**Hand-over after the visit to a builder of assembly lines**

They want an automated screwdriving module: blow-fed screws, vacuum pick-up, lying level on its own travel axis. It goes into lines for pump housings. They order 200 a year on a frame contract and want one build for every line, so that their customers hold one set of spares.

**Work:** socket screws M6 x 16, tightened to 10 N m, with 12 N m available at the bit. The seats lie up to 80 mm deep in recesses 14 mm wide. One screw every 8 s, two shifts. Torque and depth are recorded for each screw. The spindle's support must take a reaction of 20 N m.

**Travel:** the whole module moves at least 180 mm along the screw axis, to positions that change with the product by program.

**Room:** 1,350 mm long with its strokes drawn back, 360 mm high. From the screw axis, 120 mm on the service side and 260 mm on the other. At most 25 kg.

**Must fit:**
- Screw axis 94 mm above the module's own mounting face, as on their fixed stations.
- Machine bed: two M8 screws from below, 120 mm apart on the centre line; four M6 at 120 x 104 mm, their first pair 281 mm ahead of the first M8. The bed ends 75 mm behind that M8, with 50 mm free below its top there.
- Feed hose with a 10.5 mm bore and a 14 mm steel end sleeve.
- Bits with the 6.3 mm hexagon shank of DIN ISO 1173.
- Their cabinet gives 48 V, 24 V and 12 V DC, air at 6 bar and vacuum at -0.6 bar.

The hall is dry, with metal dust. When the emergency stop vents the air, nothing may run forward. A bit must be changeable with the spindle in place.

**Money:** they will pay about €19,000, so our works cost must stay under €11,000. We are a machining and assembly shop. No single tool may cost more than €5,000, and two fitters build every module by hand.

# The design

**What the screw asks for**

The bit needs 12 N m. The spindle's support needs 20 N m. The screw must travel from a side feed to a seat 80 mm ahead of the nose, through a 14 mm recess. X runs forward along the screw axis.

**1. Servo for the travel, air for the strokes.** The module's position changes by program, so a rodless air cylinder with fixed stops loses. I buy a toothed-belt axis with a servo motor and 200 mm of travel. About 16 kg moves (estimate), so 10 m/s² takes 160 N of its 350 N peak. With the power cut, that mass could coast to the end of its travel, so the motor has a spring-applied brake. The strokes on the module run between fixed ends. Air cylinders do that, and a second servo axis would eat into the €11,000. With the 30 mm of its brake the axis motor reaches 260 mm from the screw axis, so it goes on the far side.

**2. Cylinders under the spindle.** A stroke cylinder in line behind the motor and its capped socket would make the module about 1,358 mm long. Placed 49 mm below the screw axis, it gives 1,189 mm. Its 25 mm bore gives 295 N at 6 bar. The price is a pitching moment on the carriage: 295 N x 49 mm = 14.5 N m if the spindle's float bottoms.

**3. A second cylinder for the pick-up position.** The tube must first stop over the head of the waiting screw. A pusher moves the carriage 45 mm, against the stroke cylinder's return force of 247 N. A 32 mm bore gives 483 N. A second 25 mm bore would leave under 50 N for friction.

**Getting one screw from hose to hole**

**4. Feed at 25 degrees.** The feed tube is 159 mm long, and its rear end lies 190 mm back from the screw axis along the slope. At 45 degrees that end would bring the height to about 373 mm, over the limit. At 25 degrees it is about 321 mm. The hose sleeve butts on a shoulder with a lead-in cone, and two set screws clamp it.

**5. Two jaws make the nose.** A 60 degree funnel centres the screw's head. The tube then stops 0.5 mm short of the funnel and covers about 3 mm of the head. Each jaw opens 6 mm. Its nearest edge then lies 6.85 mm from the axis, and the tube's radius is 6.01 mm. The jaws are O1 tool steel, hardened in the channels.

**6. The tube goes ahead, then the bit runs on.** The tube is 12 mm outside and fits the 14 mm recess. Vacuum on its 9 mm bore gives up to 3.8 N (0.06 MPa x 64 mm²), and the screw weighs 0.06 N. The tube has its own carriage on the same rail, and a link rod with a spring carries it along. After 145 mm its buffer meets a stop on the front bracket, the spring yields, and the bit finishes the 190 mm stroke. The tube's tip then stands 76 mm ahead of the jaws. The screw projects 18 mm further, so its tip reaches 94 mm ahead, 14 mm past an 80 mm seat.

**Twelve newton metres in a 36 mm body**

**7. Two planetary stages.** The motor gives 0.85 N m at its peak, so the ratio must exceed 14. One stage with an 18-tooth sun would need a ring of more than 230 teeth, about 118 mm across at module 0.5. Two stages of 4 to 1 share one 54-tooth ring and fit. At 92% efficiency the bit gets 0.85 x 16 x 0.92 = 12.5 N m. In the second stage each planet takes 3 N m / 4.5 mm / 3 = 222 N from its sun. That is about 143 MPa at the tooth root (10 mm face, form factor 0.31), against about 300 MPa for case-hardened 16MnCr5 in reversed bending. The planets run on needle cages, on pins held at both ends.

**8. Torque is read behind the gears' friction.** Motor current would include that friction. The ring gear floats and rests only on the spline of a torque sleeve, whose neck is 13 mm outside and 11 mm inside. At 12 N m at the bit the ring's reaction is 11.25 N m. The neck sees 54 MPa, or about 330 microstrain at 45 degrees, enough for foil gauges. The bit's thrust enters the sleeve ahead of the neck, through a needle thrust bearing, and so stays out of the reading.

**9. Sprung float and a guide bolt.** The spindle slides 30 mm in two bronze bushes, so that a spring, not the cylinder, sets the load on the screw. A probe reads this float as screw depth. A 12 mm bolt, 39 mm off the axis, carries the spring and stops the spindle from turning. At 20 N m it takes 513 N. At full float the lever from flange to guide is 35 mm, which gives 106 MPa in the bolt's 12 mm section. The guides are slotted sideways, so that the bushes alone set the axis.

**10. Tubes joined by two-handed rings.** Each coupling ring has a right-hand and a left-hand thread. It draws two tubes together without turning either, so the key pins and the cable duct stay in line.

**Keeping it light and buildable**

**11. Aluminium plates.** Base and adapter plate in steel would add about 7.8 kg and break the 25 kg limit. The adapter plate carries the slide's screw pattern, so the base keeps its plain mounting face 94 mm under the screw axis.

**12. Dies yes, moulds no.** Base, motor housing and cable duct have a constant section. A simple extrusion die should fit the €5,000 limit; dies and ring broach are to be quoted. A casting tool for the carriages would not pay at 200 a year, so they are milled from billet.

**Making**

- Plates, front bracket and carriages: 6061 aluminium, milled. Both cheeks of the main carriage are bored in one set-up, because the bushes must line up.
- Spindle tubes: stainless steel 303, turned. Only the rear tube is 36 mm; the turned bodies ahead of it are 35.9 mm and pass through the bushes.
- Gears: turned and hobbed, the ring broached; all case-hardened. The sun pinion's neck lies under the tooth roots, so that the hob runs out.
- Vacuum tube: 420 stainless, hardened and ground centreless.
- Bought: belt axis, rail and blocks, cylinders, gripper, valves, frameless motor, resolver, bearings, depth probe.

**Assembly and service**

1. Clamp the belt axis on the foot plate; add adapter plate, base and rail.
2. Fit the main carriage, link rod and vacuum carriage, then the rear plate with both cylinders, then the valves.
3. Build the spindle at the bench. The gauge lead passes through the flange and under the duct, and plugs in through a window in the gear tube.
4. Slide the spindle in from the rear; fit spring, collar and one nut.
5. Fit the depth probe, front bracket and the finished nose, then hoses and plugs. Four hoses run along the far side through a clip.

To change a bit, unscrew the nose cap, pull the chuck sleeve back 4 mm and push the bit out forwards through the tube and open jaws.

**Check against the brief**

- 12 N m at the bit: 12.5 N m calculated; to be tested. The 5 mm driving tip is the most stressed piece of the drive, at about 525 MPa in shear; its life at 7,200 screws a day is to be worked out.
- 20 N m support: to be tested. The bolt's 12 mm section carries it, but without preload the 6.2 mm neck at its M8 thread would see about 770 MPa, so the preload must be worked out or the thread enlarged. The single runner block sees this roll, the 14.5 N m pitch and 5.9 N m of yaw, to be compared with its rating.
- Recess 80 mm deep, 14 mm wide: met on size, 94 mm to the screw's tip with a 12 mm tube. Only 1 mm a side is left for misalignment, to be tested.
- 8 s a screw: to be tested. The motions add up to about 3.5 s, without blow-feed time and valve delays. Tightening at 10 N m for 0.2 s in 8 s averages 1.6 N m (root mean square), under the rated 2.5 N m.
- Torque and depth recorded: both sensors are fitted; accuracy to be tested.
- Travel 180 mm, by program: met, 200 mm.
- Room: met on size, 1,189 mm long, about 321 mm high, about 90 mm and 260 mm from the screw axis. The 260 mm, at the end of the axis motor's brake, is the limit with nothing left for tolerances, so the brake must be shorter than 30 mm.
- 25 kg: estimated at 24.8 kg, and hoses and leads add about 0.1 kg. Hardly anything is left, so it is to be weighed.
- Screw axis height (94 mm), bed screws (120 mm apart; 120 x 104 mm, 281 mm ahead), room below the bed's top (37.5 of 50 mm), hose sleeve (14.1 mm seat) and bit shank (6.3 mm): met.
- Supplies: voltages and pressures fit. The two 48 V servo amplifiers aren't in the model; the buyer must say whether the cabinet has them.
- One build for every line: met, positions change only by program.
- Dust: wipers on both runner blocks and a lip seal on the output shaft; life to be tested.
- Emergency stop: met from standstill for travel and stroke; the stopping distance from full speed is to be tested. A pilot check valve traps the air ahead of the stroke piston. The stop also cuts the 24 V that holds the axis motor's brake open. The motor's 0.7 N m gives 130 N at the belt, so the brake's 1 N m gives about 186 N. That stops 16 kg from 1 m/s in about 43 mm, plus 1 mm for each millisecond that the brake takes to close. Whether the line allows that run is still open. Only friction holds the feed tube on its slope, so it needs a pilot check valve too.
- Bit change with the spindle in place: met with a pin spanner if the line leaves about 360 mm free ahead of the nose, which is to be asked.
- €11,000: not costed; parts and the two fitters' hours for 200 a year must be added up before release. Air strokes, the bought axis, extrusions and the lack of casting tools serve it.

One trade-off and one more open point remain. The long 7 mm bit twists about 10 degrees at 10 N m, so the controller subtracts 1 degree from its angle readings for each newton metre. The nose stands 392 mm ahead of the slide, so it gives under load; how much is to be worked out against the recess's 1 mm a side, and tested.

design.py (build123d, millimetres) builds the pieces and their assembly, and ends with product, the parts list, where each made piece names the folder of its shop programs. Its other words: bodies: what moves as one, the first standing still; joins: how the copies of a body hold; joints: a tree, each at 0 in the pose drawn; after: joints that move first; stops: copies that meet at the end of a range; couples: gears, screws, belts and cables; followers: pushed along until they touch; springs: their two ends; cables: drawn only; order: each copy with the way it comes from, and how far; show: about six seconds of the product at work; stands: false if it is held, hung or bolted down; mounted: what a wall, door or bench holds; tube: a soft hose that may be pinched shut; planet: wheels on a carrier; part_of: the larger machine; yearly: how many are made in a year; spec: the ratings, loads, sizes and flows of such a product; drives: what moves each axis; tools: tool points with their payload. Part 1 of 4:

FILE: design.py
"""Screwdriving module for an assembly machine: servo spindle, vacuum tube and blow-feed mouthpiece on a toothed-belt axis."""

from collections import namedtuple
from functools import cache
from math import acos, cos, degrees, radians, sin, tan

from build123d import *


# ---------------------------------------------------------------- sizes
# Foot and belt axis
FOOT_Z, FOOT_T, FOOT_X, FOOT_W = 37.5, 12, (-8, 588), 82
WING_X, WING_W = (74, 510), 120
FOOT_BOLT_X, FOOT_BOLT_Y = (381, 501), 52
FOOT_TAPS = (100, 220)  # M8 from below
DECK_Z = FOOT_Z + FOOT_T
BELT_AXIS_L, BELT_AXIS_W, PULLEY_CASE_L = 588, 82, 65
PULLEY_X, PULLEY_Z, PULLEY_CAP_D = 31, 29.5, 48
SLIDE_X, SLIDE_L, SLIDE_BOTTOM, SLIDE_TOP, SLIDE_CAP_T = 130, 228, 59, 76.5, 5
SLIDE_SCREWS = [(x, y) for x in (20, 114, 208) for y in (-30, 30)]
BELT_RANGE = (-50, 150)
CLAMP_X, CLAMP_L, CLAMP_W, CLAMP_H, CLAMP_NOSE, CLAMP_PITCH = (108, 446), 52, 15, 24, 2, 20
CLAMP_HEEL, CLAMP_RELIEF = 3, 0.5  # a clamp stands on its heel, so that its screws press the nose on the profile
MANIFOLD_X, MANIFOLD_L, MANIFOLD_Y, MANIFOLD_H, MANIFOLD_SCREW_Y = -3, 18, (-26, 40), 22, (3, 33)
MANIFOLD_PORTS = [(24, -15), (11, -8), (-4, -15), (-17, -8)]

# Base
ADAPTER_X, ADAPTER_T = (-70, 642), 13
BASE_X, BASE_W, BASE_T = (-151, 642), 84, 13
BASE_Z = DECK_Z + SLIDE_TOP + ADAPTER_T
BASE_TOP = BASE_Z + BASE_T
AXIS_HEIGHT = 94  # mounting face to screw axis
AXIS_Z = BASE_Z + AXIS_HEIGHT
SLOT_Y, SLOT_NECK, SLOT_W, SLOT_LIP, SLOT_DEPTH = 20, 5.4, 10, 3, 8
BASE_SCREW_X, BASE_SCREW_Y, END_SCREW_X = (100, 290, 450), 34, (-35, 598)  # from above behind the rail, and from below at the ends
BASE_DOWELS = [(10, 34), (420, -30)]
DOWEL_SLIP, DOWEL_SLOT_L = 4.05, 8  # the base takes the front dowel in a hole and the rear one in a slot
DOWEL_SLOT = [(at - size / 2, at + size / 2) for at, size in zip(BASE_DOWELS[0], (DOWEL_SLOT_L, DOWEL_SLIP))]
STUD_X, STUD_AF, STUD_L = (192, 232, 352, 392), 8, 14
TAG_HOLE_X = (-36, -10)
CLIP_AT, CLIP_EYE = (322, 36), (15.5, -15)  # its eye hangs on the far side
RAIL_X, RAIL_W, RAIL_H, RAIL_SINK, RAIL_PITCH = (-130, 630), 15, 16, 1, 60
RAIL_HOLE_X = range(RAIL_X[0] + 20, RAIL_X[1], RAIL_PITCH)
RAIL_SEAT_Y = (-RAIL_W / 2 - 0.2, RAIL_W / 2)  # base and front bracket lie against the rail's far flank, its reference edge; the near flank is free
RUNNER_H, RUNNER_W, RUNNER_L, RUNNER_CAP_T = 24, 47, 40, 9
LEDGE_H, LEDGE_W = 3, 4  # a ledge on the far side of each carriage lies against the reference edge of its runner block
RUNNER_CAP_SCREWS = [(-12.5, 13), (12.5, 13)]
RUNNER_HOLES = [(x, y) for x in (-15, 15) for y in (-19, 19)]
RUNNER_TOP = BASE_T - RAIL_SINK + RUNNER_H - AXIS_HEIGHT  # from here on, heights count from the screw axis

# Rear plate, cylinders and valves
PLATE_T, PLATE_Y, PLATE_TOP, PLATE_SCREW_Y = 10, (-42, 48), -26, (-35, -7, 7, 35)
PLATE_X = BASE_X[0] - PLATE_T
CYLINDER_Z, NEAR_Y, FAR_Y = -49, -20, 24
STROKE, BARREL_D, BARREL_L, ROD_END = 190, 27, 256, 50  # ISO 6432, bore 25
PORT_X, PORT_FLAT, SWITCH_X = (-247, -9), 12.5, (-224, -31)
PRE_STROKE, PRE_BODY_L, PRE_SIDE, PRE_BOLTS, PRE_GAP = 100, 194, 45, 32.5, 55  # ISO 15552, bore 32
PRE_PORT_X, SLOT_SWITCH_X, PRE_ROD_NECK, PRE_ROD_THREAD, PUSHER_L = (-182, -12), (-166, -54), 26, 22, 19
OR_X, OR_TILT, OR_SCREWS, OR_BOLT = -292, 8, [(-12, -1), (12, -1)], (-11, 20)
SADDLE_X, SADDLE_TOP, SADDLE_SLIT, BRACKET_T = (-18, 3), 21, 3.5, 2
VALVE_X, VALVE_L, VALVE_Y, VALVE_H, VALVE_SCREWS = -180, 60, (-42, 20), 20, [(54, -30), (54, 11)]
G18, G18_PITCH = 9.7, 0.907  # G 1/8 port

# Main carriage
CARRIAGE_X, CARRIAGE_L, CARRIAGE_W, CHEEK_T = -56, 118, 66, 18
FLOOR_TOP, CEILING, ROOF_TOP, CHEEK_TOP, FAR_WALL_Y, WINDOW_R = -40, 14, 26, 34, 25, 9
EAR_Y, FAR_EAR_Y, EAR_BOTTOM, EAR_CHAMFER = -52, 46, -17, 5
MAIN_RUNNER = 60
BUSH_D, DUCT_SLOT_W, DUCT_SLOT_Y = 40, 17, (-26.5, -10)
BUSH_RIM_D, BUSH_RIM_T, BUSH_FLAT_Y, RIM_PLAY = 44, 2, 20.5, 0.15  # the rim stops a bush, and its flat keeps the gap on the duct
GUIDE_T, GUIDE_Y, GUIDE_H, GUIDE_RECESS, GUIDE_SCREW_Z = 7, (EAR_Y, -27), 34, 11, 12
GUIDE_SLOT = (13.5, 12.3)  # along Y and Z: the bushes alone guide the spindle, and the bolt only keeps it from turning
RECESS_Y, POCKET_R = (EAR_Y - 10, GUIDE_Y[1] + 4), 3.5  # the pockets' corners are round
FLAG_X, FLAG_Y = (23, 74), -28
LINK_Y, LINK_Z, LINK_D, LINK_HOLE = 11, -46, 5, 6.5
LINK_POCKET_D, LINK_POCKET_L = 10.5, 18  # takes the end of the link spring

# Spindle
SPINDLE_X, SPINDLE_D, FLOAT = -57, 36, 30
BODY_D = SPINDLE_D - 0.1  # only the rear tube runs in the bushes; all that lies ahead of it passes through them
MOTOR_Y, MOTOR_H, MOTOR_L, MOTOR_CAP_T, FLANGE_T, MOTOR_CHAMFER = (-46, 18), 36, 153, 13, 12, 3
CAP_BOSS_D, CAP_RIM_D, CAP_RIM_T, CAP_SCREW_SEAT = 27, 100, 8, 7.5  # the motor cap falls in a cone from the socket's boss to its rim
MOTOR_X = SPINDLE_X - FLANGE_T - MOTOR_L
MOTOR_BORE, MOTOR_SCREWS = 30, [(y, z) for y in (-13.5, 13.5) for z in (-13.5, 13.5)]
FIN_Y, FIN_PITCH, FIN_COUNT, FIN_GAP, FIN_DEPTH = 11, 6, 8, 3, 1.5
BAY_Y, BAY_H, BOARD_Y, BOARD_L, BOARD_W, BOARD_T = (-43, -19), 27, -38, 152, 30, 1.6
BOARD_PLUG_X = (18, 136)
WIRE_WAY_X, WIRE_WAY_Y, WIRE_WAY_W, SOCKET_FLOOR = 8, (-36, 0), 12, -6  # in the motor cap and its socket
CORE_D, CUP_D, CUP_AT, CUP_L, GUARD_L = 27, 29, 10, 28, 4  # the housing's bore narrows in steps that stop stator and cup
RESOLVER_D, RESOLVER_L, STATOR_AT, STATOR_L, WINDING_L, PILOT_L = 26.5, 16, 39, 105, 7, 6
ROTOR_AT, ROTOR_L, HEX_AF, HEX_DEPTH = CUP_AT + GUARD_L, 148, 6, 9
SPIGOT_D, SPIGOT_L, LOCK_X, LOCK_DRAW = 28, 8.5, -5, 0.2  # the rear tube in the flange; its dimples lie ahead of the cone screws, which so draw it home
REAR_TUBE_L, BAND_L, GEAR_TUBE_L, OUTPUT_CASE_L, NOSE_L = 199, 6, 96, 27, 45
COLLAR_X = SPINDLE_X + REAR_TUBE_L
GEAR_TUBE_X = COLLAR_X + BAND_L
SLEEVE_BAND_X = GEAR_TUBE_X + GEAR_TUBE_L
OUTPUT_CASE_X = SLEEVE_BAND_X + BAND_L
NOSE_X = OUTPUT_CASE_X + OUTPUT_CASE_L
NOSE_HOLE_AT, SPANNER_HOLES = 14, 6
# Each band is a ring with a right-hand and a left-hand thread. Tightened to 30 N m, it draws two tubes onto the piece that centres and keys them, and neither turns
COUPLING_D, COUPLING_BORE, COUPLING_L, COUPLING_GAP, COUPLING_TURNS = 34, 30, 6.5, 0.3, (0, 20)  # threads and bore
MOUTH_THREAD_L, MOUTH_DEPTH, CENTRE_BORE, SHOULDER_D, SHOULDER_T = 7, 8.5, 29.8, 32.8, 1.5
CENTRE_D = CENTRE_BORE - 0.04
KEY_D, KEY_L, KEY_FLOOR, KEY_X = 3, 6, 11.5, (130.5, 161.5, 232.5, 261)  # pins under the duct
DUCT_L, DUCT_W, DUCT_Y, DUCT_SCREW_X = 327, 15, -25, (-10, 110, 266)
WIRE_Y, WIRE_Z, WIRE_GROOVE, PLUG_D, PLUG_WAY_Y, PLUG_WAY_D = -20, 4, 4.2, 4, -21.3, 7  # the gauge lead's plug passes the flange and lies in the duct's groove
MODULE, SUN_TEETH, RING_TEETH, FACE, BACKLASH = 0.5, 18, 54, 10, 0.04
STAGE_RATIO = 1 + RING_TEETH / SUN_TEETH
PLANET_ORBIT, PLANET_ANGLES, PLANET_BORE = MODULE * SUN_TEETH, (0, 120, 240), 5  # the planets run on needle cages K 3 x 5 x 9
PIN_D, PIN_L, STUB_D, STUB_L, HEX_PLAY = 3, 17.8, 2.88, 3, 0.05
CARRIER_X, CARRIER_D, CARRIER_CHEEK, CARRIER_HUB, CARRIER_BORE, CARRIER_AF = (165, 186.4), 25.5, 3.5, 7, 11, 7
PLANET_WINDOW_W, PLANET_WINDOW_FLOOR, PLANET_WINDOW_R = 13.4, 4.6, 1.6
END_PLAY = 0.2
CARRIER_L = CARRIER_CHEEK + FACE + 2 * END_PLAY + CARRIER_HUB
STAGE_X = [x + CARRIER_CHEEK + END_PLAY for x in CARRIER_X]
SHANK_AF, SHANK_L = CARRIER_AF + 0.02, CARRIER_HUB - END_PLAY  # the hexagons that are pressed into the carriers
OUTPUT_X = CARRIER_X[1] + CARRIER_L - SHANK_L
COLLAR_ENDS, COLLAR_BORE, PINION_X, PINION_BEARING_X = (127, 164.5), 16.5, 135, 143
RING_X, RING_L, RING_D, RING_BORE, RING_SEAT_D = 164.8, 48.2, 31, 26.2, 31.3
SLEEVE_X, SPLINE_L, WEB_D, WEB_L, SLEEVE_BORE, BRIDGE_X, BRIDGE_Y = 208, 5, 13, 9, 11, 225.5, -8
THRUST_X, THRUST_D, THRUST_T, THRUST_COLLAR_T = 263, 26, 4, 2.5  # needle thrust bearing AXK 1226 with its washers
BEARING_X, SEAL_X, SEAL_T, CHUCK_X, SOCKET_X, BALL_AT, CHUCK_PULL = 270, 284, 5, 290, 300, 9.5, 4
CHUCK_SPRING_D, CHUCK_WIRE, CHUCK_SPRING_L, CHUCK_BORE = 13, 0.7, 12, 11.1
BIT_D, BIT_L, BIT_AF, BIT_SHANK_L, BIT_GROOVE_D, BIT_GROOVE_R = 7, 356, 6.35, 20, 4.9, 2.5  # shank DIN ISO 1173 E 6.3
TIP_AF, TIP_D, TIP_L = 5, 5.8, 6  # the work is a socket screw ISO 4762 M6 x 16, tightened to 10 N m
BOLT_Y, BOLT_D, BOLT_L, SPRING_D, SPRING_WIRE, SPRING_COLLAR_T = -39, 12, 236, 19.6, 1.8, 7
SPRING_X = CARRIAGE_X + CARRIAGE_L - GUIDE_RECESS + GUIDE_T
SLEEVE_SEAT, STOP_SLEEVE_D = 3, 15
SPRING_L = SPINDLE_X + BOLT_L - SLEEVE_SEAT - SPRING_X
GAUGE_X, GAUGE_Y, GAUGE_Z, GAUGE_SOCKET_X = -101, -32, 28.5, -56
GAUGE_CORE_D, GAUGE_CORE_END, GAUGE_BORE = 4, -41, 5.5  # the core runs free in the gauge's bore, and stays in its coils over the whole float
HOLDER_W, HOLDER_T, HOLDER_FOOT_T, HOLDER_SCREWS = 22, 12, 3, [(-6, -38), (-6, -26)]

# Vacuum carriage
VACUUM_X, VACUUM_L, VACUUM_W, VACUUM_DECK, VACUUM_POST_T, VACUUM_RUNNER = 384, 62, 47, -35, 18, 23
CAP_TOP, CAP_GAP, CAP_SCREW_Y, SUCTION_Z = 11, 0.5, 16, -25
HEAD_D, HEAD_L, HEAD_X = 14, 38, 426
HEAD_NOSE_D, TUBE_SEAT, HEAD_KEY_X, HEAD_KEY_TOP = 16, 17.5, 432, -5.5  # a pin under the head keeps its suction hole on the O-ring
TUBE_D, TUBE_BORE, TUBE_TIP, TUBE_STROKE = 12, 9, 681, 145
TUBE_SHANK_D, SCREW_SEAT_D, SCREW_SEAT_L = TUBE_D + 0.02, 10.3, 4
TUBE_GUIDE_BORE, TUBE_WAY = 12.5, 12.8  # the rail leads the tube; guide and jaws only steady it
SUCTION_D, SUCTION_CORD, SUCTION_SQUEEZE, SUCTION_SEAL_Z = 4, 2, 0.4, -6.5  # O-ring between tube head and carriage
LINK_X, LINK_L, LINK_SPRING_L, LINK_SPRING_D, LINK_WIRE = -66, 460, 109, 10, 1
LINK_SPRING_X = CARRIAGE_X + CARRIAGE_L - LINK_POCKET_L
LINK_GUIDE_D, LINK_GUIDE_L = 7.4, 40  # the collar's sleeve keeps the spring straight
BUFFER_Y, BUFFER_L = -11, 22

# Front bracket and mouthpiece
FRONT_X, FRONT_L, FRONT_W, FRONT_TOP, FRONT_SCREW_X = 618, 24, 56, -38, (6, 18)
PAD_W, PAD_R, POST_BLEND, EARTH_X = 68, 5.5, 6, 4  # the bracket stands on a pad milled with the rail's seat, against its shoulder
POST_T, POST_W, ARCH_W, ARCH_TOP, MOUTH_DOWEL_Z, TUBE_GUIDE_AF = 10, 26, 18, -56, -16, 24
MOUTH_X, MOUTH_L, MOUTH_W, MOUTH_BOTTOM, MOUTH_PILOT_L = FRONT_X + FRONT_L, 20, 26, -34, 5
CROSSING_X, FEED_ANGLE, FEED_STROKE = 722, 25, 15  # the feed axis meets the screw axis; distances along it count back from there
FEED_NOSE, FEED_STEP, FEED_END, FEED_D, FEED_NOSE_D, FEED_BORE = 31, 58, 190, 18, 13.5, 10.5
FEED_SHANK_D, FEED_HOSE_D, FEED_HOSE_SEAT = FEED_D - 0.08, 14, 30
HOSE_SCREW_X = (8 - FEED_END, 20 - FEED_END)  # two screws on the far side clamp the steel end sleeve of the feed hose
FEED_BLOCK, FEED_BLOCK_TOP, FEED_CYLINDER_Z, YOKE_T = (60, 100), 14, 25, 6
FEED_SCREWS = [(-s, y) for s in (70, 92) for y in (-9, 9)]
GRIPPER_L, GRIPPER_Z, GRIPPER_SCREW_Y, JAW_STROKE = 30, -23, 8, 6
GRIPPER_DOWELS = [(-8, -6.5), (8, 6.5)]
JAW_T, JAW_NOSE_T, JAW_REAR, JAW_TOP, JAW_TIP, JAW_SCREW_X, JAW_SCREW_Y = 11, 6, 36, 23, 28, 3, 5.5
FUNNEL_X, FUNNEL_D, FUNNEL_ANGLE, SHANK_WAY = 4.5, TUBE_WAY, 60, 6.6  # the funnel leaves the tube's way without a step, leads the screw's tip and seats its head
FUNNEL_L = FUNNEL_D / 2 / tan(radians(FUNNEL_ANGLE / 2))
ARM_X, ARM_W, ARM_T, ARM_SCREW_X = GRIPPER_L + 2.5, 10, 5, 41.5  # from the gripper's foot
ARM_DOWEL_PITCH, JAW_DOWEL_L, JAW_DOWEL_PROUD = 12, 8, 3  # two dowels flank each screw of an arm
JAW_FOOT = GRIPPER_Z + ARM_T

X, Y, Z = Vector(1, 0, 0), Vector(0, 1, 0), Vector(0, 0, 1)
COARSE = {2.5: 0.45, 3: 0.5, 4: 0.7, 5: 0.8, 6: 1, 8: 1.25}
POINT, POINTED_DRILLS = tan(radians(20)), 14  # height of a 140 degree drill point for each mm of radius; larger drills are flat
JOURNAL, SEAT = 0.004, 0.01  # against the nominal size: inner rings (clearance C3) are pressed on k5, outer rings slide in G6
DOWEL_HOLE, KEY_HOLE, KEY_SLIP, KEY_SLOT = 3.98, 2.98, 3.02, 3.05  # press fits of 4 and 3 mm dowels; slip fit and keyway of the 3 mm ones
LEAD_IN = 0.3
UPWARD = (Align.CENTER, Align.CENTER, Align.MIN)
CUT = Mode.SUBTRACT

# ---------------------------------------------------------------- features
Bore = namedtuple("Bore", "at way d depth blind ream counterbore countersink thread")
Thread = namedtuple("Thread", "male d pitch start end left", defaults=[False])
Section = namedtuple("Section", "face")
TABLE = []  # holes, threads and turned section of the piece being built


def table_of(make):
    """A piece, with its table of holes, threads and turned section."""
    TABLE.clear()
    return make(), list(TABLE)


def stand(at, way, side=None):
    """A place whose z points along way."""
    return Plane(origin=at, z_dir=way, x_dir=side).location


def outline(plane, corners):
    """A closed sketch; a third number rounds that corner, or chamfers it if negative."""
    with BuildSketch() as sketch:
        with BuildLine():
            Polyline(*[c[:2] for c in corners], close=True)
        make_face()
        for u, v, size in (c for c in corners if len(c) > 2):
            corner = sketch.vertices().sort_by_distance((u, v, 0))[0]
            fillet(corner, size) if size > 0 else chamfer(corner, -size)
    return plane * sketch.sketch


def oblong(us, vs, corner=None):
    """The corners of a rectangle."""
    return [(u, v, corner) if corner else (u, v) for u, v in ((us[0], vs[0]), (us[1], vs[0]), (us[1], vs[1]), (us[0], vs[1]))]


def across(width):
    return -width / 2, width / 2


def along_x(xs, corners, mode=Mode.ADD):
    extrude(outline(Plane.YZ.offset(xs[0]), corners), xs[1] - xs[0], dir=X, mode=mode)


def along_y(ys, corners, mode=Mode.ADD):
    extrude(outline(Plane.XZ.offset(-ys[0]), corners), ys[1] - ys[0], dir=Y, mode=mode)


def along_z(zs, corners, mode=Mode.ADD):
    extrude(outline(Plane.XY.offset(zs[0]), corners), zs[1] - zs[0], dir=Z, mode=mode)


def block(xs, ys, zs, mode=Mode.ADD):
    along_z(zs, oblong(xs, ys), mode)


def rod(at, way, d, length, mode=Mode.ADD):
    with Locations(stand(at, way)):
        Cylinder(d / 2, length, align=UPWARD, mode=mode)


def hexagon(af):
    return [(af / 2 / cos(radians(30)) * cos(radians(a)), af / 2 / cos(radians(30)) * sin(radians(a))) for a in range(0, 360, 60)]


def turned(corners):
    """Revolves (x, diameter) corners about X."""
    section = outline(Plane.XY, [(c[0], c[1] / 2, *c[2:]) for c in corners])
    TABLE.append(Section(section.face()))
    revolve(section, Axis.X)


def turned_upright(corners):
    """Revolves (z, diameter) corners about Z."""
    revolve(outline(Plane.XZ, [(c[1] / 2, c[0], *c[2:]) for c in corners]), Axis.Z)


def ring(bore, d, length, edge=None):
    return oblong((0, length), (bore, d), edge)


def drill(spots, way, d, depth, blind=False, ream=False, counterbore=None, countersink=None, thread=None):
    """Holes from the spots along way. counterbore: (d, depth); countersink: its d; thread: (d, pitch, depth). A reamed hole has a lead-in."""
    countersink = round(d + 2 * LEAD_IN, 1) if ream else countersink
    for at in map(Vector, spots):
        TABLE.append(Bore(at, Vector(way), d, depth, blind, ream, counterbore, countersink, thread))
    if thread:
        mouth = [(0, thread[0]), (thread[2], thread[0])] + [(thread[2], d)] * (thread[2] < depth)
    elif counterbore:
        mouth = [(0, counterbore[0]), (counterbore[1], counterbore[0]), (counterbore[1], d)]
    elif countersink:
        mouth = [(0, countersink), ((countersink - d) / 2, d)]
    else:
        mouth = [(0, d)]
    wall = mouth + [(depth, d)] * (mouth[-1][0] < depth)
    section = [(0, 0), *[(size / 2, z) for z, size in wall], (0, depth + (blind and d <= POINTED_DRILLS) * POINT * d / 2)]
    with BuildPart(mode=Mode.PRIVATE) as tool:
        revolve(outline(Plane.XZ, section), Axis.Z)
    with Locations([stand(at, way) for at in spots]):
        add(tool.part, mode=CUT)


def tap(spots, way, d, depth, pitch=None, blind=True):
    """Tapped holes; a blind one is drilled three pitches deeper."""
    pitch = pitch or COARSE[d]
    drill(spots, way, round(round((d - pitch) * 20) / 20, 2), depth + 3 * pitch * blind, blind, thread=(d, pitch, depth))
    for at in map(Vector, spots):
        TABLE.append(Thread(False, d, pitch, at, at + Vector(way) * depth))


def outer_thread(start, end, d, pitch, left=False):
    TABLE.append(Thread(True, d, pitch, X * start, X * end, left))


def inner_thread(start, end, d, pitch, left=False):
    rod(X * min(start, end), X, d, abs(end - start), CUT)
    TABLE.append(Thread(False, d, pitch, X * start, X * end, left))


def stud(at, way, d, length, pitch=None):
    """The threaded end of a bought part."""
    rod(at, way, d, length)
    TABLE.append(Thread(True, d, pitch or COARSE[d], Vector(at), Vector(at) + Vector(way) * length))


def port(spots, way, d=G18, depth=5.5):
    """Threaded ports of a bought part."""
    for at in map(Vector, spots):
        rod(at, way, d, depth, CUT)
        TABLE.append(Thread(False, d, COARSE.get(d, G18_PITCH), at, at + Vector(way) * depth))


def flanks(teeth, inner, outer, thinner, turn=0):
    """Involute teeth between two radii, as lists of points from root to tip and back."""
    pitch_r = MODULE * teeth / 2
    base_r = pitch_r * cos(radians(20))
    unwound = lambda r: degrees(tan(acos(base_r / r)) - acos(base_r / r)) if r > base_r else 0
    half = lambda r: 90 / teeth - degrees(thinner / 2 / pitch_r) + unwound(pitch_r) - unwound(r)
    start = max(inner, base_r)
    radii = [inner] * (inner < base_r) + [start + (outer - start) * k / 4 for k in range(5)]
    spot = lambda r, a: (r * cos(radians(a)), r * sin(radians(a)))
    return [spot(r, turn + 360 * k / teeth + side * half(r)) for k in range(teeth) for side in (-1, 1) for r in radii[::-side]]


def gear_teeth(teeth, turn=0):
    return flanks(teeth, MODULE * (teeth / 2 - 1.25), MODULE * (teeth / 2 + 1), BACKLASH, turn)


def ring_gaps():
    return flanks(RING_TEETH, RING_BORE / 2 - 0.05, MODULE * (RING_TEETH / 2 + 1.25), -BACKLASH, 180 / RING_TEETH)


def cut_teeth(x, length=FACE, teeth=SUN_TEETH, turn=0):
    with BuildPart(mode=Mode.PRIVATE) as gaps:
        rod(X * x, X, MODULE * (teeth + 4), length)
        along_x((x, x + length), gear_teeth(teeth, turn), CUT)
    add(gaps.part, mode=CUT)


def cut_hexagon(xs, af):
    with BuildPart(mode=Mode.PRIVATE) as waste:
        rod(X * xs[0], X, 2 * af, xs[1] - xs[0])
        along_x(xs, hexagon(af), CUT)
    add(waste.part, mode=CUT)


def keyway(xs, ys=(-SPINDLE_D / 2, -KEY_FLOOR)):
    """The slot for a key pin."""
    along_y(ys, oblong(xs, across(KEY_SLOT), KEY_D / 2), CUT)


def screw_head(at, way, d, height):
    """The socket head of a screw in a bought part."""
    rod(at, way, d, height)
    with Locations(stand(Vector(at) + Vector(way) * height / 3, way)):
        with BuildPart(mode=Mode.PRIVATE) as socket:
            along_z((0, height), hexagon(0.47 * d))
        add(socket.part, mode=CUT)


def polar(x, r, angle):
    """A point at radius r from the screw axis; the angle counts from +y toward +z."""
    return Vector(x, r * cos(radians(angle)), r * sin(radians(angle)))


def feed_plane(origin_x):
    """The slanted feed axis, seen from a piece whose origin lies on the screw axis at origin_x."""
    a = radians(FEED_ANGLE)
    return Plane(origin=(CROSSING_X - origin_x, 0, 0), x_dir=(cos(a), 0, -sin(a)), z_dir=(sin(a), 0, cos(a)))


def square(side, y=0, z=0):
    return [(y + a, z + b) for a in across(side) for b in across(side)]


# ---------------------------------------------------------------- foot
CLAMP_SCREW_Y = BELT_AXIS_W / 2 + CLAMP_W / 2
CLAMP_SPOTS = [(x + a, y) for x in CLAMP_X for a in across(CLAMP_PITCH) for y in across(2 * CLAMP_SCREW_Y)]


def make_foot_plate():
    near = [(FOOT_X[0], -FOOT_W / 2, -1), (WING_X[0], -FOOT_W / 2, 7), (WING_X[0], -WING_W / 2, -1),
            (WING_X[1], -WING_W / 2, -1), (WING_X[1], -FOOT_W / 2, 7), (FOOT_X[1], -FOOT_W / 2, -1)]
    with BuildPart() as part:
        along_z((0, FOOT_T), near + [(x, -y, r) for x, y, r in reversed(near)])
        tap([(x, y, FOOT_T) for x, y in CLAMP_SPOTS], -Z, 5, FOOT_T, blind=False)
        drill([(x, y, FOOT_T) for x in FOOT_BOLT_X for y in across(2 * FOOT_BOLT_Y)], -Z, 6.6, FOOT_T, counterbore=(11, 6.5))
        tap([(x, 0, FOOT_T) for x in FOOT_TAPS], -Z, 8, FOOT_T, blind=False)
        tap([(MANIFOLD_X + MANIFOLD_L / 2, y, FOOT_T) for y in MANIFOLD_SCREW_Y], -Z, 4, FOOT_T, blind=False)
    return part.part


def make_profile_clamp():
    inner, outer = CLAMP_W / 2, -CLAMP_W / 2
    with BuildPart() as part:
        along_x(across(CLAMP_L), [(outer, 0), (outer + CLAMP_HEEL, 0), (outer + CLAMP_HEEL, CLAMP_RELIEF), (inner - 0.2, CLAMP_RELIEF),
                                  (inner - 0.2, CLAMP_H - CLAMP_NOSE), (inner + 3, CLAMP_H - CLAMP_NOSE), (inner + 3, CLAMP_H), (outer, CLAMP_H)])
        drill([(x, 0, CLAMP_H) for x in across(CLAMP_PITCH)], -Z, 5.5, CLAMP_H, counterbore=(9.5, 5))
    return part.part


def guide_bar(play=0):  # the ball guide inside the belt axis
    return [(-6 - play, 43), (6 + play, 43), (6 + play, 50 - play), (8 + play, 50 - play), (8 + play, 55 + play), (-8 - play, 55 + play), (-8 - play, 50 - play), (-6 - play, 50 - play)]


def make_belt_axis():
    w, groove = BELT_AXIS_W / 2, CLAMP_H - CLAMP_NOSE
    side = [(w, 0), (w, groove), (w - 4, groove), (w - 4, groove + 2.5), (w, groove + 2.5), (w, 39), (w - 3, 39), (w - 3, 40.5), (w, 40.5), (w, 44),
            (w - 5, 44), (w - 5, 47), (w - 1, 47), (w - 1, 50), (w - 6, 50), (w - 6, 53), (w - 4, 53), (w - 4, 56), (22, 56), (22, 44)]
    case = [(0, 0), (PULLEY_CASE_L, 0), (PULLEY_CASE_L, 59.5), (28, 62.5, 70), (0, 54)]
    with BuildPart() as part:
        along_x((PULLEY_CASE_L, BELT_AXIS_L - PULLEY_CASE_L), side + [(-y, z) for y, z in reversed(side)])
        along_x((PULLEY_CASE_L, BELT_AXIS_L - PULLEY_CASE_L), guide_bar())
        for end, way in ((0, 1), (BELT_AXIS_L, -1)):
            along_y(across(BELT_AXIS_W), [(end + way * c[0], *c[1:]) for c in case])
            rod((end + way * PULLEY_CASE_L, 14, 51), X * way, 8, SLIDE_X + BELT_RANGE[0] - PULLEY_CASE_L)  # end buffer
            for y, inward in ((-w, Y), (w, -Y)):
                rod((end + way * PULLEY_X, y, PULLEY_Z), inward, PULLEY_CAP_D, 2, CUT)
                drill([(end + way * PULLEY_X + a, y, PULLEY_Z + b) for a in across(51) for b in across(26)], inward, 4.2, 8, countersink=6)
            for y in across(42):
                rod((end, y, 10.5), X * way, 10, 5, CUT)
                screw_head((end + 5 * way, y, 10.5), -X * way, 8.5, 4.5)
            for y in across(38):
                rod((end + way * (PULLEY_CASE_L - 4), y, 63), -Z, 5.5, 6, CUT)
                screw_head((end + way * (PULLEY_CASE_L - 4), y, 57), Z, 4.5, 2.4)
            drill([(end, y, 10.5) for y in across(20)], X * way, 5, 8, counterbore=(8, 1.5))
            drill([(end, y, 16.5) for y in across(60)], X * way, 4.2, 8, countersink=6)
    return part.part


def make_pulley_cap():
    with BuildPart() as part:
        turned_upright([(-2, 0), (-2, PULLEY_CAP_D + 0.08), (0.5, PULLEY_CAP_D + 0.08, -0.4), (0.5, 0)])
    return part.part


def make_axis_belt():
    with BuildPart() as part:
        block((PULLEY_CASE_L, BELT_AXIS_L - PULLEY_CASE_L), across(36), (56, 58))
    return part.part


def make_axis_slide():
    with BuildPart() as part:
        along_x((SLIDE_CAP_T, SLIDE_L - SLIDE_CAP_T), oblong(across(BELT_AXIS_W), (SLIDE_BOTTOM, SLIDE_TOP), -0.8))
        block((0, SLIDE_L), across(42), (45, SLIDE_BOTTOM))
        along_x((0, SLIDE_L), guide_bar(0.05), CUT)
        block((0, SLIDE_L), across(37), (55.7, 58.3), CUT)
        tap([(x, y, SLIDE_TOP) for x, y in SLIDE_SCREWS], -Z, 5, 10)
        drill([(x, -BELT_AXIS_W / 2, 65) for x in (61, 73, 152)], Y, 4.2, 4)
        rod((160, -BELT_AXIS_W / 2, 65), -Y, 6, 4)  # grease nipple
    return part.part


def make_slide_cap():
    with BuildPart() as part:
        along_x((0, SLIDE_CAP_T), oblong(across(BELT_AXIS_W - 1), (SLIDE_BOTTOM, SLIDE_TOP - 0.5), -0.8))
    return part.part


def make_axis_gearbox():
    """Coupling housing and planetary gearbox on the far side of the rear pulley."""
    with BuildPart() as part:
        rod((0, -2, 0), Y, PULLEY_CAP_D, 2)
        along_y((0, 30), oblong(across(60), across(58), -2))
        along_y((30, 51), oblong(across(56), across(56), -4))
        rod((0, 51, 0), Y, 40, 48)
    return part.part


def make_axis_motor():
    with BuildPart() as part:
        along_y((0, 90), oblong(across(55), across(55), -5))
        along_y((90, 120), oblong(across(54), across(54), -5))  # spring-applied brake
        rod((27.5, 70, 0), X, 22, 20)
    return part.part


def make_manifold():
    with BuildPart() as part:
        block((0, MANIFOLD_L), MANIFOLD_Y, (-MANIFOLD_H, 0))
        port([(0, y, z) for y, z in MANIFOLD_PORTS], X, 5, 4.5)
        port([(MANIFOLD_L / 2, -14, -MANIFOLD_H)], Z, 5, 4.5)
        port([(MANIFOLD_L / 2, MANIFOLD_Y[0], -MANIFOLD_H / 2)], Y, depth=5)
        port([(MANIFOLD_L / 2, MANIFOLD_Y[1], -MANIFOLD_H / 2)], -Y, depth=4.5)
        drill([(MANIFOLD_L / 2, y, 0) for y in MANIFOLD_SCREW_Y], -Z, 4.5, MANIFOLD_H)
    return part.part


# ---------------------------------------------------------------- base
def make_adapter_plate():
    with BuildPart() as part:
        along_z((0, ADAPTER_T), oblong(ADAPTER_X, across(BASE_W), -1))
        drill([(SLIDE_X + x, y, ADAPTER_T) for x, y in SLIDE_SCREWS], -Z, 5.5, ADAPTER_T, counterbore=(9.5, 6))
        tap([(x, BASE_SCREW_Y, ADAPTER_T) for x in BASE_SCREW_X], -Z, 5, ADAPTER_T, blind=False)
        drill([(x, 0, 0) for x in END_SCREW_X], Z, 5.5, ADAPTER_T, counterbore=(9.5, 6))
        drill([(x, y, ADAPTER_T) for x, y in BASE_DOWELS], -Z, DOWEL_HOLE, ADAPTER_T, ream=True)
        tap([(x, -BASE_W / 2, ADAPTER_T / 2) for x in STUD_X], Y, 5, 9)
        tap([(x, -BASE_W / 2, ADAPTER_T / 2) for x in TAG_HOLE_X], Y, 3, 6)
    return part.part


def base_section():
    lip, floor = BASE_T - SLOT_LIP, BASE_T - SLOT_DEPTH
    slot = [(SLOT_NECK / 2, BASE_T), (SLOT_NECK / 2, lip), (SLOT_W / 2, lip), (SLOT_W / 2, floor)]
    slot += [(-y, z) for y, z in reversed(slot)]
    half = [(BASE_W / 2, 0), (BASE_W / 2, BASE_T - 1), (BASE_W / 2 - 1, BASE_T), *[(SLOT_Y + y, z) for y, z in slot]]
    return half + [(-y, z) for y, z in reversed(half)]


def make_base():
    seat = BASE_T - RAIL_SINK
    with BuildPart() as part:
        along_x(BASE_X, base_section())
        block(BASE_X, RAIL_SEAT_Y, (seat, BASE_T), CUT)
        along_z((seat, BASE_T), oblong((FRONT_X, BASE_X[1] + 2 * PAD_R), across(PAD_W), PAD_R), CUT)
        tap([(x, 0, seat) for x in RAIL_HOLE_X], -Z, 4, seat, blind=False)
        drill([(x, BASE_SCREW_Y, BASE_T) for x in BASE_SCREW_X], -Z, 5.5, BASE_T, counterbore=(9.5, 6))
        tap([(x, 0, seat) for x in END_SCREW_X], -Z, 5, seat, blind=False)
        drill([(*BASE_DOWELS[1], BASE_T)], -Z, DOWEL_SLIP, BASE_T, ream=True)
        along_z((0, BASE_T), oblong(*DOWEL_SLOT, 2), CUT)
        tap([(*CLIP_AT, BASE_T), *[(VALVE_X + x, y, BASE_T) for x, y in VALVE_SCREWS]], -Z, 4, BASE_T, blind=False)
        tap([(BASE_X[0], y, seat / 2) for y in PLATE_SCREW_Y], X, 5, 12)
    return part.part


def rail_section(play=0):
    w = RAIL_W / 2 + play
    half = [(w, 0), (w, 5 + play), (w - 2, 7 + play), (w - 2, 10 - play), (w, 12 - play), (w, RAIL_H - 1.5 + play), (w - 1.5, RAIL_H + play)]
    return half + [(-y, z) for y, z in reversed(half)]


def make_rail():
    with BuildPart() as part:
        along_x(RAIL_X, rail_section())
        drill([(x, 0, RAIL_H) for x in RAIL_HOLE_X], -Z, 4.5, RAIL_H, counterbore=(7.5, 5.3))
    return part.part


def make_runner_block():
    half = [(17, 4), (17, RUNNER_H - 7), (RUNNER_W / 2, RUNNER_H - 7), (RUNNER_W / 2, RUNNER_H)]
    with BuildPart() as part:
        along_x(across(RUNNER_L), half + [(-y, z) for y, z in reversed(half)])
        along_x(across(RUNNER_L), rail_section(0.04), CUT)
        tap([(x, y, RUNNER_H) for x, y in RUNNER_HOLES], -Z, 5, 7, blind=False)
        for side in (1, -1):
            tap([(side * RUNNER_L / 2, y, z) for y, z in RUNNER_CAP_SCREWS], -X * side, 2.5, 6)
    return part.part


def make_runner_cap():
    """Ball return with its wiper and grease nipple."""
    with BuildPart() as part:
        along_x((0, RUNNER_CAP_T - 2), oblong(across(33), (4.5, RUNNER_H - 0.5), -1))
        along_x((RUNNER_CAP_T - 2, RUNNER_CAP_T), oblong(across(32), (5, RUNNER_H - 1), -1))
        rod((RUNNER_CAP_T, 0, 20), X, 5, 4)
        for y, z in RUNNER_CAP_SCREWS:
            screw_head((RUNNER_CAP_T, y, z), X, 4, 1.5)
            stud((0, y, z), -X, 2.5, 4.5)
        along_x((0, RUNNER_CAP_T), rail_section(0.04), CUT)
    return part.part


def make_side_stud():
    corners = STUD_AF + 1.3
    with BuildPart() as part:
        turned([(-8, 0), (-8, 5, -0.5), (-1.5, 5), (-1.5, 3.8), (0, 3.8), (0, corners, -0.8), (STUD_L, corners, -0.8), (STUD_L, 0)])
        cut_hexagon((0, STUD_L), STUD_AF)
        outer_thread(-8, -1.5, 5, 0.8)
        tap([X * STUD_L], -X, 4, 7)
    return part.part


def make_slot_nut():
    with BuildPart() as part:
        along_x((1, FRONT_L - 1), oblong(across(SLOT_W - 0.4), (-4, 0), -0.4))
        tap([(x, 0, 0) for x in FRONT_SCREW_X], -Z, 5, 4, blind=False)
    return part.part


def make_hose_clip():
    side = BASE_W / 2 - CLIP_AT[1]
    with BuildPart() as part:
        along_x(across(10), [(-5, 0), (side, 0), (side, CLIP_EYE[1]), (side + 2, CLIP_EYE[1]), (side + 2, 3, 1.5), (-5, 3)])
        rod((-5, *CLIP_EYE), X, 18, 10)
        rod((-5, *CLIP_EYE), X, 14, 10, CUT)
        drill([Z * 3], -Z, 4.5, 3)
    return part.part


# ---------------------------------------------------------------- rear plate, cylinders, valves
def make_rear_plate():
    with BuildPart() as part:
        along_x((0, PLATE_T), [(PLATE_Y[0], -AXIS_HEIGHT), (PLATE_Y[1], -AXIS_HEIGHT), (PLATE_Y[1], PLATE_TOP, -2), (PLATE_Y[0], PLATE_TOP, -6)])
        drill([(PLATE_T, NEAR_Y, CYLINDER_Z)], -X, 22.2, PLATE_T)
        drill([(PLATE_T, FAR_Y, CYLINDER_Z)], -X, 30.2, PLATE_T)
        drill([(PLATE_T, y, z) for y, z in square(PRE_BOLTS, FAR_Y, CYLINDER_Z)], -X, 6.6, PLATE_T)
        drill([(PLATE_T, y, (BASE_T - RAIL_SINK) / 2 - AXIS_HEIGHT) for y in PLATE_SCREW_Y], -X, 5.5, PLATE_T)
    return part.part


def make_stroke_cylinder():
    """ISO 6432, bore 25: nose M22 x 1.5, ports G 1/8, pivot hole 8."""
    rear, inside = -BARREL_L, -26 - 22 - STROKE
    with BuildPart() as part:
        turned([(rear - 22, 0), (rear - 22, 22, -1), (rear - 3, 22), (rear - 3, 19.5), (rear, 19.5), (rear, BARREL_D, -1), (rear + 17, BARREL_D), (rear + 18, 25.6), (rear + 20, BARREL_D),
                (-21, BARREL_D), (-19, 25.6), (-18, BARREL_D), (0, BARREL_D), (0, 22), (22, 22, -1), (22, 10.1), (-26, 10.1), (-26, 25), (inside, 25), (inside, 0)])
        outer_thread(0, 21, 22, 1.5)
        for z in (8, -12):
            block((rear - 22, rear - 3), across(24), (z, z + 4), CUT)
        rod((rear - 11, 0, -8), Z, 8, 16, CUT)
        for x in PORT_X:
            for y in (-PORT_FLAT - 2, PORT_FLAT):
                block((x - 9, x + 9), (y, y + 2), across(16), CUT)
            for z in (-PORT_FLAT - 2, PORT_FLAT):
                block((x - 9, x + 9), across(16), (z, z + 2), CUT)
        port([(x, -PORT_FLAT, 0) for x in PORT_X], Y)
    return part.part


def make_stroke_rod():
    piston = -26 - STROKE
    with BuildPart() as part:
        turned([(piston - 22, 0), (piston - 22, 24.9), (piston, 24.9), (piston, 10), (ROD_END, 10, -0.8), (ROD_END, 0)])
        outer_thread(ROD_END - 22, ROD_END, 10, 1.25)
    return part.part


def make_rod_coupling():
    """Self-aligning coupling, M10 x 1.25 at both ends."""
    length = CARRIAGE_X - PLATE_X - ROD_END + 14
    with BuildPart() as part:
        along_x((0, 18), hexagon(14))
        along_x((18, 23), hexagon(22))
        rod(X * 23, X, 20, 2)
        along_x((25, 31), hexagon(22))
        rod(X * 31, X, 21, 1)
        along_x((32, 45), hexagon(21))
        rod(X * 45, X, 10, length - 45 - 14)
        stud(X * (length - 14), X, 10, 14 + 12, 1.25)
        tap([X * 0], X, 10, 15, 1.25)
    return part.part


def make_pre_cylinder():
    """ISO 15552, bore 32: four M6 at 32.5, pilot 30, ports G 1/8."""
    inside = -28 - 36 - PRE_STROKE
    with BuildPart() as part:
        along_x((-PRE_BODY_L, 0), oblong(across(PRE_SIDE - 5), across(PRE_SIDE - 5), 6))
        for y, z in square(PRE_BOLTS):
            rod((-PRE_BODY_L, y, z), X, PRE_SIDE - PRE_BOLTS, PRE_BODY_L)
        for x in (-PRE_BODY_L, -26):
            along_x((x, x + 26), [(-16, -PRE_SIDE / 2), (16, -PRE_SIDE / 2), (16, PRE_SIDE / 2 - 1), (-16, PRE_SIDE / 2 - 1)])
        rod(X * (-PRE_BODY_L - 4), X, 30, PRE_BODY_L + 4 + 16)
        rod(X * inside, X, 32, 36 + PRE_STROKE, CUT)
        rod(X * -28, X, 12.1, 44, CUT)
        block((-PRE_BODY_L + 26, -26), (-20, -17), across(5), CUT)  # switch slot
        tap([(0, y, z) for y, z in square(PRE_BOLTS)], -X, 6, 16)
        drill([(-PRE_BODY_L, y, z) for y, z in square(PRE_BOLTS)], X, 5, 12, counterbore=(8, 4))
        port([(x, 0, -PRE_SIDE / 2) for x in PRE_PORT_X], Z)
    return part.part


PUSHER_X, PUSHER_AF, PUSHER_FLATS_L = CARRIAGE_X - PRE_GAP - PUSHER_L, 13, 7


def make_pre_rod():
    piston, end = -28 - PRE_STROKE, PRE_ROD_NECK + PRE_ROD_THREAD
    with BuildPart() as part:
        turned([(piston - 36, 0), (piston - 36, 31.9), (piston, 31.9), (piston, 12), (PRE_ROD_NECK, 12), (PRE_ROD_NECK, 10), (end, 10, -0.8), (end, 0)])
        outer_thread(PRE_ROD_NECK, end, 10, 1.25)
    return part.part


def make_pusher():
    """Screwed along its rod and locked, it sets where the tube picks the screw up."""
    with BuildPart() as part:
        turned([(0, 0), (0, 14, -0.3), (PUSHER_L, 14, -0.5), (PUSHER_L, 0)])
        tap([X * 0], X, 10, PUSHER_L, 1.25, blind=False)
        cut_hexagon((0, PUSHER_FLATS_L), PUSHER_AF)
    return part.part


def make_slot_switch():
    with BuildPart() as part:
        block((0, 26), across(5), (0, 4))
    return part.part


def make_band_switch():
    with BuildPart() as part:
        rod(X * -5, X, BARREL_D + 3, 10)
        along_x(across(14), oblong(across(12), (BARREL_D / 2 - 1, BARREL_D / 2 + 9), 1.5))
        block((-14, 12), across(5), (BARREL_D / 2 + 0.2, BARREL_D / 2 + 5))
        rod(X * -7, X, BARREL_D, 14, CUT)
    return part.part


ARM_Z = 10.5  # height of a banjo's side arm over its port


def throttle_screw(top):
    rod(Z * top, -Z, 6, 3, CUT)
    rod(Z * (top - 3), Z, 5, 2.5)
    block(across(5), across(0.8), (top - 1.5, top), CUT)


def make_rear_throttle():
    with BuildPart() as part:
        turned_upright([(0, 0), (0, 15), (2, 15), (2, 17), (19, 17), (19, 15), (20, 15), (20, 0)])
        along_z((20, 25), hexagon(14))
        rod(Z * ARM_Z, X, 14.5, 20)
        throttle_screw(25)
        stud(Z * 0, -Z, G18, 4.5, G18_PITCH)
        port([(20, 0, ARM_Z)], -X)
    return part.part


def make_front_throttle():
    """Throttle with a pilot check valve, which holds the stroke when the air is vented."""
    with BuildPart() as part:
        turned_upright([(0, 0), (0, 15), (2, 15), (2, 17), (19, 17), (19, 13), (25, 13), (25, 0)])
        along_z((25, 31), hexagon(14))
        rod(Z * ARM_Z, X, 14.5, 26)
        rod((17, 0, ARM_Z), Z, 14.5, 8)
        rod((26, 0, ARM_Z), X, 9, 5)
        rod((31, 0, ARM_Z), X, 13, 17)
        throttle_screw(31)
        stud(Z * 0, -Z, G18, 4.5, G18_PITCH)
        port([(17, 0, ARM_Z + 8)], -Z)
        port([(48, 0, ARM_Z)], -X, 5, 4.5)
    return part.part


OR_Y, OR_T = (-23, 4), 16  # the OR valve's frame: x along the barrel, z out of the valve's face
OR_BACK = SADDLE_TOP + BRACKET_T


def make_or_valve():
    with BuildPart() as part:
        block(across(40), OR_Y, (0, OR_T))
        port([(0, OR_Y[1], OR_T / 2)], -Y)
        port([(x, OR_Y[0], OR_T / 2) for x in across(26)], Y)
        drill([(x, y, OR_T) for x, y in OR_SCREWS], -Z, 4.5, OR_T)
        rod((-20, -12, OR_T / 2), X, 10, 1.5, CUT)
    return part.part


def make_valve_bracket():
    with BuildPart() as part:
        along_z((0, BRACKET_T), [(-19, -14, 2), (19, -14, 2), (19, 5, 2), (SADDLE_X[1], 5, 2), (SADDLE_X[1], 27, 3), (-19, 27, 3)])
        drill([(x, y, BRACKET_T) for x, y in (*OR_SCREWS, OR_BOLT)], -Z, 4.5, BRACKET_T)
    return part.part


def make_valve_saddle():  # slit and ear
    """A slit collar on the cylinder's barrel."""
    r, w = BARREL_D / 2 + 3, 25
    with BuildPart() as part:
        along_x(SADDLE_X, [(-r, SADDLE_TOP, -4), (-r, -r, 14), (r, -r, 5), (r, -8, 3), (w, -8), (w, SADDLE_TOP)])
        drill([X * SADDLE_X[1]], -X, BARREL_D, SADDLE_X[1] - SADDLE_X[0], ream=True)
        block(SADDLE_X, (0, w), across(SADDLE_SLIT), CUT)
        tap([(*OR_SCREWS[0], SADDLE_TOP)], -Z, 4, SADDLE_TOP - BARREL_D / 2 + 0.5, blind=False)
        drill([(*OR_BOLT, SADDLE_TOP)], -Z, 4.5, SADDLE_TOP - SADDLE_SLIT / 2)
        tap([(*OR_BOLT, -11)], Z, 4, 11 - SADDLE_SLIT / 2, blind=False)
    return part.part


VALVE_PORTS, SPOOL_Y, PILOT_SCREWS = (32, 48), (-24, 4), [(-36.5, -5), (-36.5, -15)]


def make_valve_body():
    with BuildPart() as part:
        block((0, VALVE_L), VALVE_Y, (-VALVE_H, 0))
        rod((14, VALVE_Y[0], -VALVE_H / 2), Y, 15, 3, CUT)
        port([(x, VALVE_Y[0], -VALVE_H / 2) for x in VALVE_PORTS], Y)
        port([(x, VALVE_Y[1], -VALVE_H / 2) for x in (10, 22, 34, 46)], -Y, 5, 4.5)
        drill([(x, y, 0) for x, y in VALVE_SCREWS], -Z, 4.5, VALVE_H)
        for y in SPOOL_Y:
            rod((0, y, -VALVE_H / 2), X, 12, 6, CUT)
        tap([(0, y, z) for y, z in PILOT_SCREWS], X, 3, 7)
    return part.part


def make_valve_coils():
    with BuildPart() as part:
        along_x((-16, 0), oblong(VALVE_Y, (-VALVE_H, 0), -1))
        for y in (-32, -7):
            along_x((-46, -16), oblong((y, y + 24), (-VALVE_H - 2, 0), -1))
            block((-46, -44), (y + 4, y + 9), (-9, -2), CUT)
        block((-40, -28), (-32, -30), (-17, -6), CUT)
        rod((-34, -30, -11.5), -Y, 3, 3)
        rod((-10, VALVE_Y[0], -8), -Y, 5, 1.5)  # manual override
        block((-24, 0), (-40, -22), (-VALVE_H - 5, -VALVE_H))
        for y in SPOOL_Y:
            rod((0, y, -VALVE_H / 2), X, 12, 6)
        drill([(-16, y, z) for y, z in PILOT_SCREWS], X, 3.4, 16, counterbore=(6, 2))
    return part.part


# ---------------------------------------------------------------- push-in fittings and plugs
Fitting = namedtuple("Fitting", "d af thread length knee")
FITTINGS = {4: Fitting(8.5, 8, 5, 14, 11), 6: Fitting(11.5, 12, G18, 11, 15), 8: Fitting(14, 13, G18, 13, 15)}
ELBOW_LEG = {4: 15, 6: 17, 8: 21}
RING_T = 2.5


def fitting_foot(size):
    along_z((0, 6), hexagon(size.af))
    stud(Z * 0, -Z, size.thread, 4, COARSE.get(size.thread, G18_PITCH))

def make_straight_fitting(hose, body=None):
    """body: the hose size whose thread and hexagon it has."""
    size = FITTINGS[body or hose]
    with BuildPart() as part:
        fitting_foot(size)
        rod(Z * 6, Z, size.d - 0.5, size.length - 6)
        rod(Z * size.length, -Z, hose + 1.5, 3, CUT)
        rod(Z * size.length, -Z, hose, size.length - 2, CUT)
        rod(Z * -4, Z, hose - 2, 8, CUT)
    return part.part


def make_elbow_fitting(hose):
    size, leg = FITTINGS[hose], ELBOW_LEG[hose]
    with BuildPart() as part:
        fitting_foot(size)
        turned_upright([(6, 0), (6, size.d - 1), (size.knee + size.d / 2 - 0.5, size.d - 1, size.d / 2 - 2), (size.knee + size.d / 2 - 0.5, 0)])
        rod(Z * size.knee, X, size.d - 2, leg)
        rod((size.d / 2, 0, size.knee), X, size.d, leg - size.d / 2)
        rod((leg, 0, size.knee), -X, hose + 1.5, 3, CUT)
        rod((leg, 0, size.knee), -X, hose, leg - 4, CUT)
        rod(Z * size.knee, X, hose - 2, 5, CUT)
        rod(Z * -4, Z, hose - 2, size.knee + 5 + hose / 4, CUT)
    return part.part


Y_PITCH, Y_LENGTH = 12.5, 24


def make_y_fitting():
    d = FITTINGS[6].d
    with BuildPart() as part:
        along_z((-11, 0), oblong(across(Y_PITCH + d), across(d), d / 2 - 0.1))
        along_y(across(d - 2), [(-d + 2, -11), (d - 2, -11), (4, -15), (-4, -15)])
        rod(Z * -13, -Z, d, Y_LENGTH - 13)
        for at, way in ((X * -Y_PITCH / 2, -Z), (X * Y_PITCH / 2, -Z), (Z * -Y_LENGTH, Z)):
            rod(at, way, 7.5, 3, CUT)
            rod(at, way, 6, 10, CUT)
    return part.part


INLINE_L = 43


def make_inline_throttle():
    with BuildPart() as part:
        fitting_foot(FITTINGS[6])
        turned_upright([(6, 0), (6, 11), (26, 11), (27, 14.5), (INLINE_L - 3, 14.5), (INLINE_L, 12), (INLINE_L, 7.5), (INLINE_L - 3, 7.5), (INLINE_L - 3, 6), (INLINE_L - 12, 6), (INLINE_L - 12, 0)])
        rod(Z * -4, Z, 4, INLINE_L, CUT)
    return part.part


def make_release_ring(hose):
    d = FITTINGS[hose].d + 0.5
    with BuildPart() as part:
        turned_upright([(-3, hose), (-3, hose + 1.5), (0.7, hose + 1.5), (0.7, d), (RING_T, d, 0.8), (RING_T, hose, -0.4)])
    return part.part


def make_blanking_plug():
    with BuildPart() as part:
        turned_upright([(0, 0), (0, 14), (4, 14, -0.8), (4, 0)])
        stud(Z * 0, -Z, G18, 4, G18_PITCH)
        along_z((0, 4), hexagon(5), CUT)
    return part.part


def make_sensor_plug():
    with BuildPart() as part:
        turned_upright([(0, 0), (0, 5), (8, 7), (10, 8.5), (20, 8.5), (20, 6), (26, 6), (26, 6.8), (27, 6.8), (27, 0)])
    return part.part


def make_plug_nut():
    """M8 x 1 coupling nut."""
    with BuildPart() as part:
        turned_upright([(20, 6), (20, 9.5, -0.5), (26, 9.5, -0.5), (26, 8), (32, 8, -0.3), (32, 6.8), (26, 6.8), (26, 6)])
    return part.part


# ---------------------------------------------------------------- main carriage
GUIDE_SPOTS = [(BOLT_Y, z) for z in across(2 * GUIDE_SCREW_Z)]


def rim_seat(xs):
    with BuildPart(mode=Mode.PRIVATE) as seat:
        rod(X * xs[0], X, BUSH_RIM_D + 2 * RIM_PLAY, BUSH_RIM_T)
        block(xs, (BUSH_FLAT_Y + RIM_PLAY, BUSH_RIM_D), across(BUSH_RIM_D), CUT)
    add(seat.part, mode=CUT)


def make_main_carriage():
    w, front = CARRIAGE_W / 2, CARRIAGE_L - CHEEK_T
    with BuildPart() as part:
        block((0, CARRIAGE_L), (-w, w), (RUNNER_TOP, ROOF_TOP))
        block((0, CARRIAGE_L), (RUNNER_W / 2, w), (RUNNER_TOP - LEDGE_H, RUNNER_TOP))
        along_x((0, CHEEK_T), [(EAR_Y, EAR_BOTTOM), (FAR_EAR_Y, EAR_BOTTOM), (FAR_EAR_Y, CHEEK_TOP, -EAR_CHAMFER), (EAR_Y, CHEEK_TOP, -EAR_CHAMFER)])
        along_x((front, CARRIAGE_L), [(EAR_Y, EAR_BOTTOM), (-w, EAR_BOTTOM), (-w, ROOF_TOP), (EAR_Y, ROOF_TOP, -EAR_CHAMFER)])
        along_y((-w, FAR_WALL_Y), oblong((CHEEK_T, front), (FLOOR_TOP, CEILING), WINDOW_R), CUT)
        drill([X * 0], X, BUSH_D, CARRIAGE_L, ream=True)
        drill([(0, BOLT_Y, 0)], X, BOLT_D + 2, CARRIAGE_L)
        for face, way in ((0, 1), (CARRIAGE_L, -1)):
            floor = face + way * GUIDE_RECESS
            along_x(sorted((face, face + way * (CHEEK_T + 2))), oblong(DUCT_SLOT_Y, across(DUCT_SLOT_W), POCKET_R), CUT)
            rim_seat(sorted((face, face + way * BUSH_RIM_T)))
            along_x(sorted((face, floor)), oblong(RECESS_Y, across(GUIDE_H), POCKET_R), CUT)
            tap([(floor, y, z) for y, z in GUIDE_SPOTS], X * way, 3, CHEEK_T - GUIDE_RECESS, blind=False)
            drill([(face, LINK_Y, LINK_Z)], X * way, LINK_HOLE, CARRIAGE_L / 2 + 1, counterbore=(LINK_POCKET_D, LINK_POCKET_L) if face else None)
        drill([(MAIN_RUNNER + x, y, RUNNER_TOP) for x, y in RUNNER_HOLES], Z, 5.5, FLOOR_TOP - RUNNER_TOP)
        drill([(MAIN_RUNNER + x, y, ROOF_TOP) for x, y in RUNNER_HOLES], -Z, 10, ROOF_TOP - CEILING + 6)
        drill([(x, FLAG_Y, RUNNER_TOP) for x in FLAG_X], Z, DOWEL_HOLE, 9, blind=True, ream=True)
        tap([(0, NEAR_Y, CYLINDER_Z)], X, 10, 14, 1.25)
        tap([(0, GAUGE_Y, GAUGE_Z)], X, 4, 8)
    return part.part


def make_spindle_bush():
    bore, d = SPINDLE_D + 0.06, BUSH_D - 0.04
    with BuildPart() as part:
        turned([(0, bore, -0.4), (0, BUSH_RIM_D, -0.3), (BUSH_RIM_T, BUSH_RIM_D), (BUSH_RIM_T, d), (CHEEK_T, d, -0.4), (CHEEK_T, bore, -0.4)])
        block((0, BUSH_RIM_T), (BUSH_FLAT_Y, BUSH_D), across(BUSH_D), CUT)
        block((0, CHEEK_T), (-BUSH_D, 0), across(DUCT_SLOT_W), CUT)
    return part.part


def make_bolt_guide():
    with BuildPart() as part:
        along_x((0, GUIDE_T), oblong([y - BOLT_Y for y in GUIDE_Y], across(GUIDE_H - 0.2), -2))
        along_x((0, GUIDE_T), oblong(*map(across, GUIDE_SLOT), BOLT_D / 2), CUT)
        drill([(GUIDE_T, 0, z) for _, z in GUIDE_SPOTS], -X, 3.4, GUIDE_T, countersink=6.8)
    return part.part


# ---------------------------------------------------------------- spindle: motor
def motor_outline():
    c, h = MOTOR_CHAMFER, MOTOR_H / 2
    near, far = MOTOR_Y
    return [(far - c, h), (near + c + 1, h), (near, h - c - 1), (near, -h + c + 1), (near + c + 1, -h), (far - c, -h), (far, -h + c), (far, h - c)]
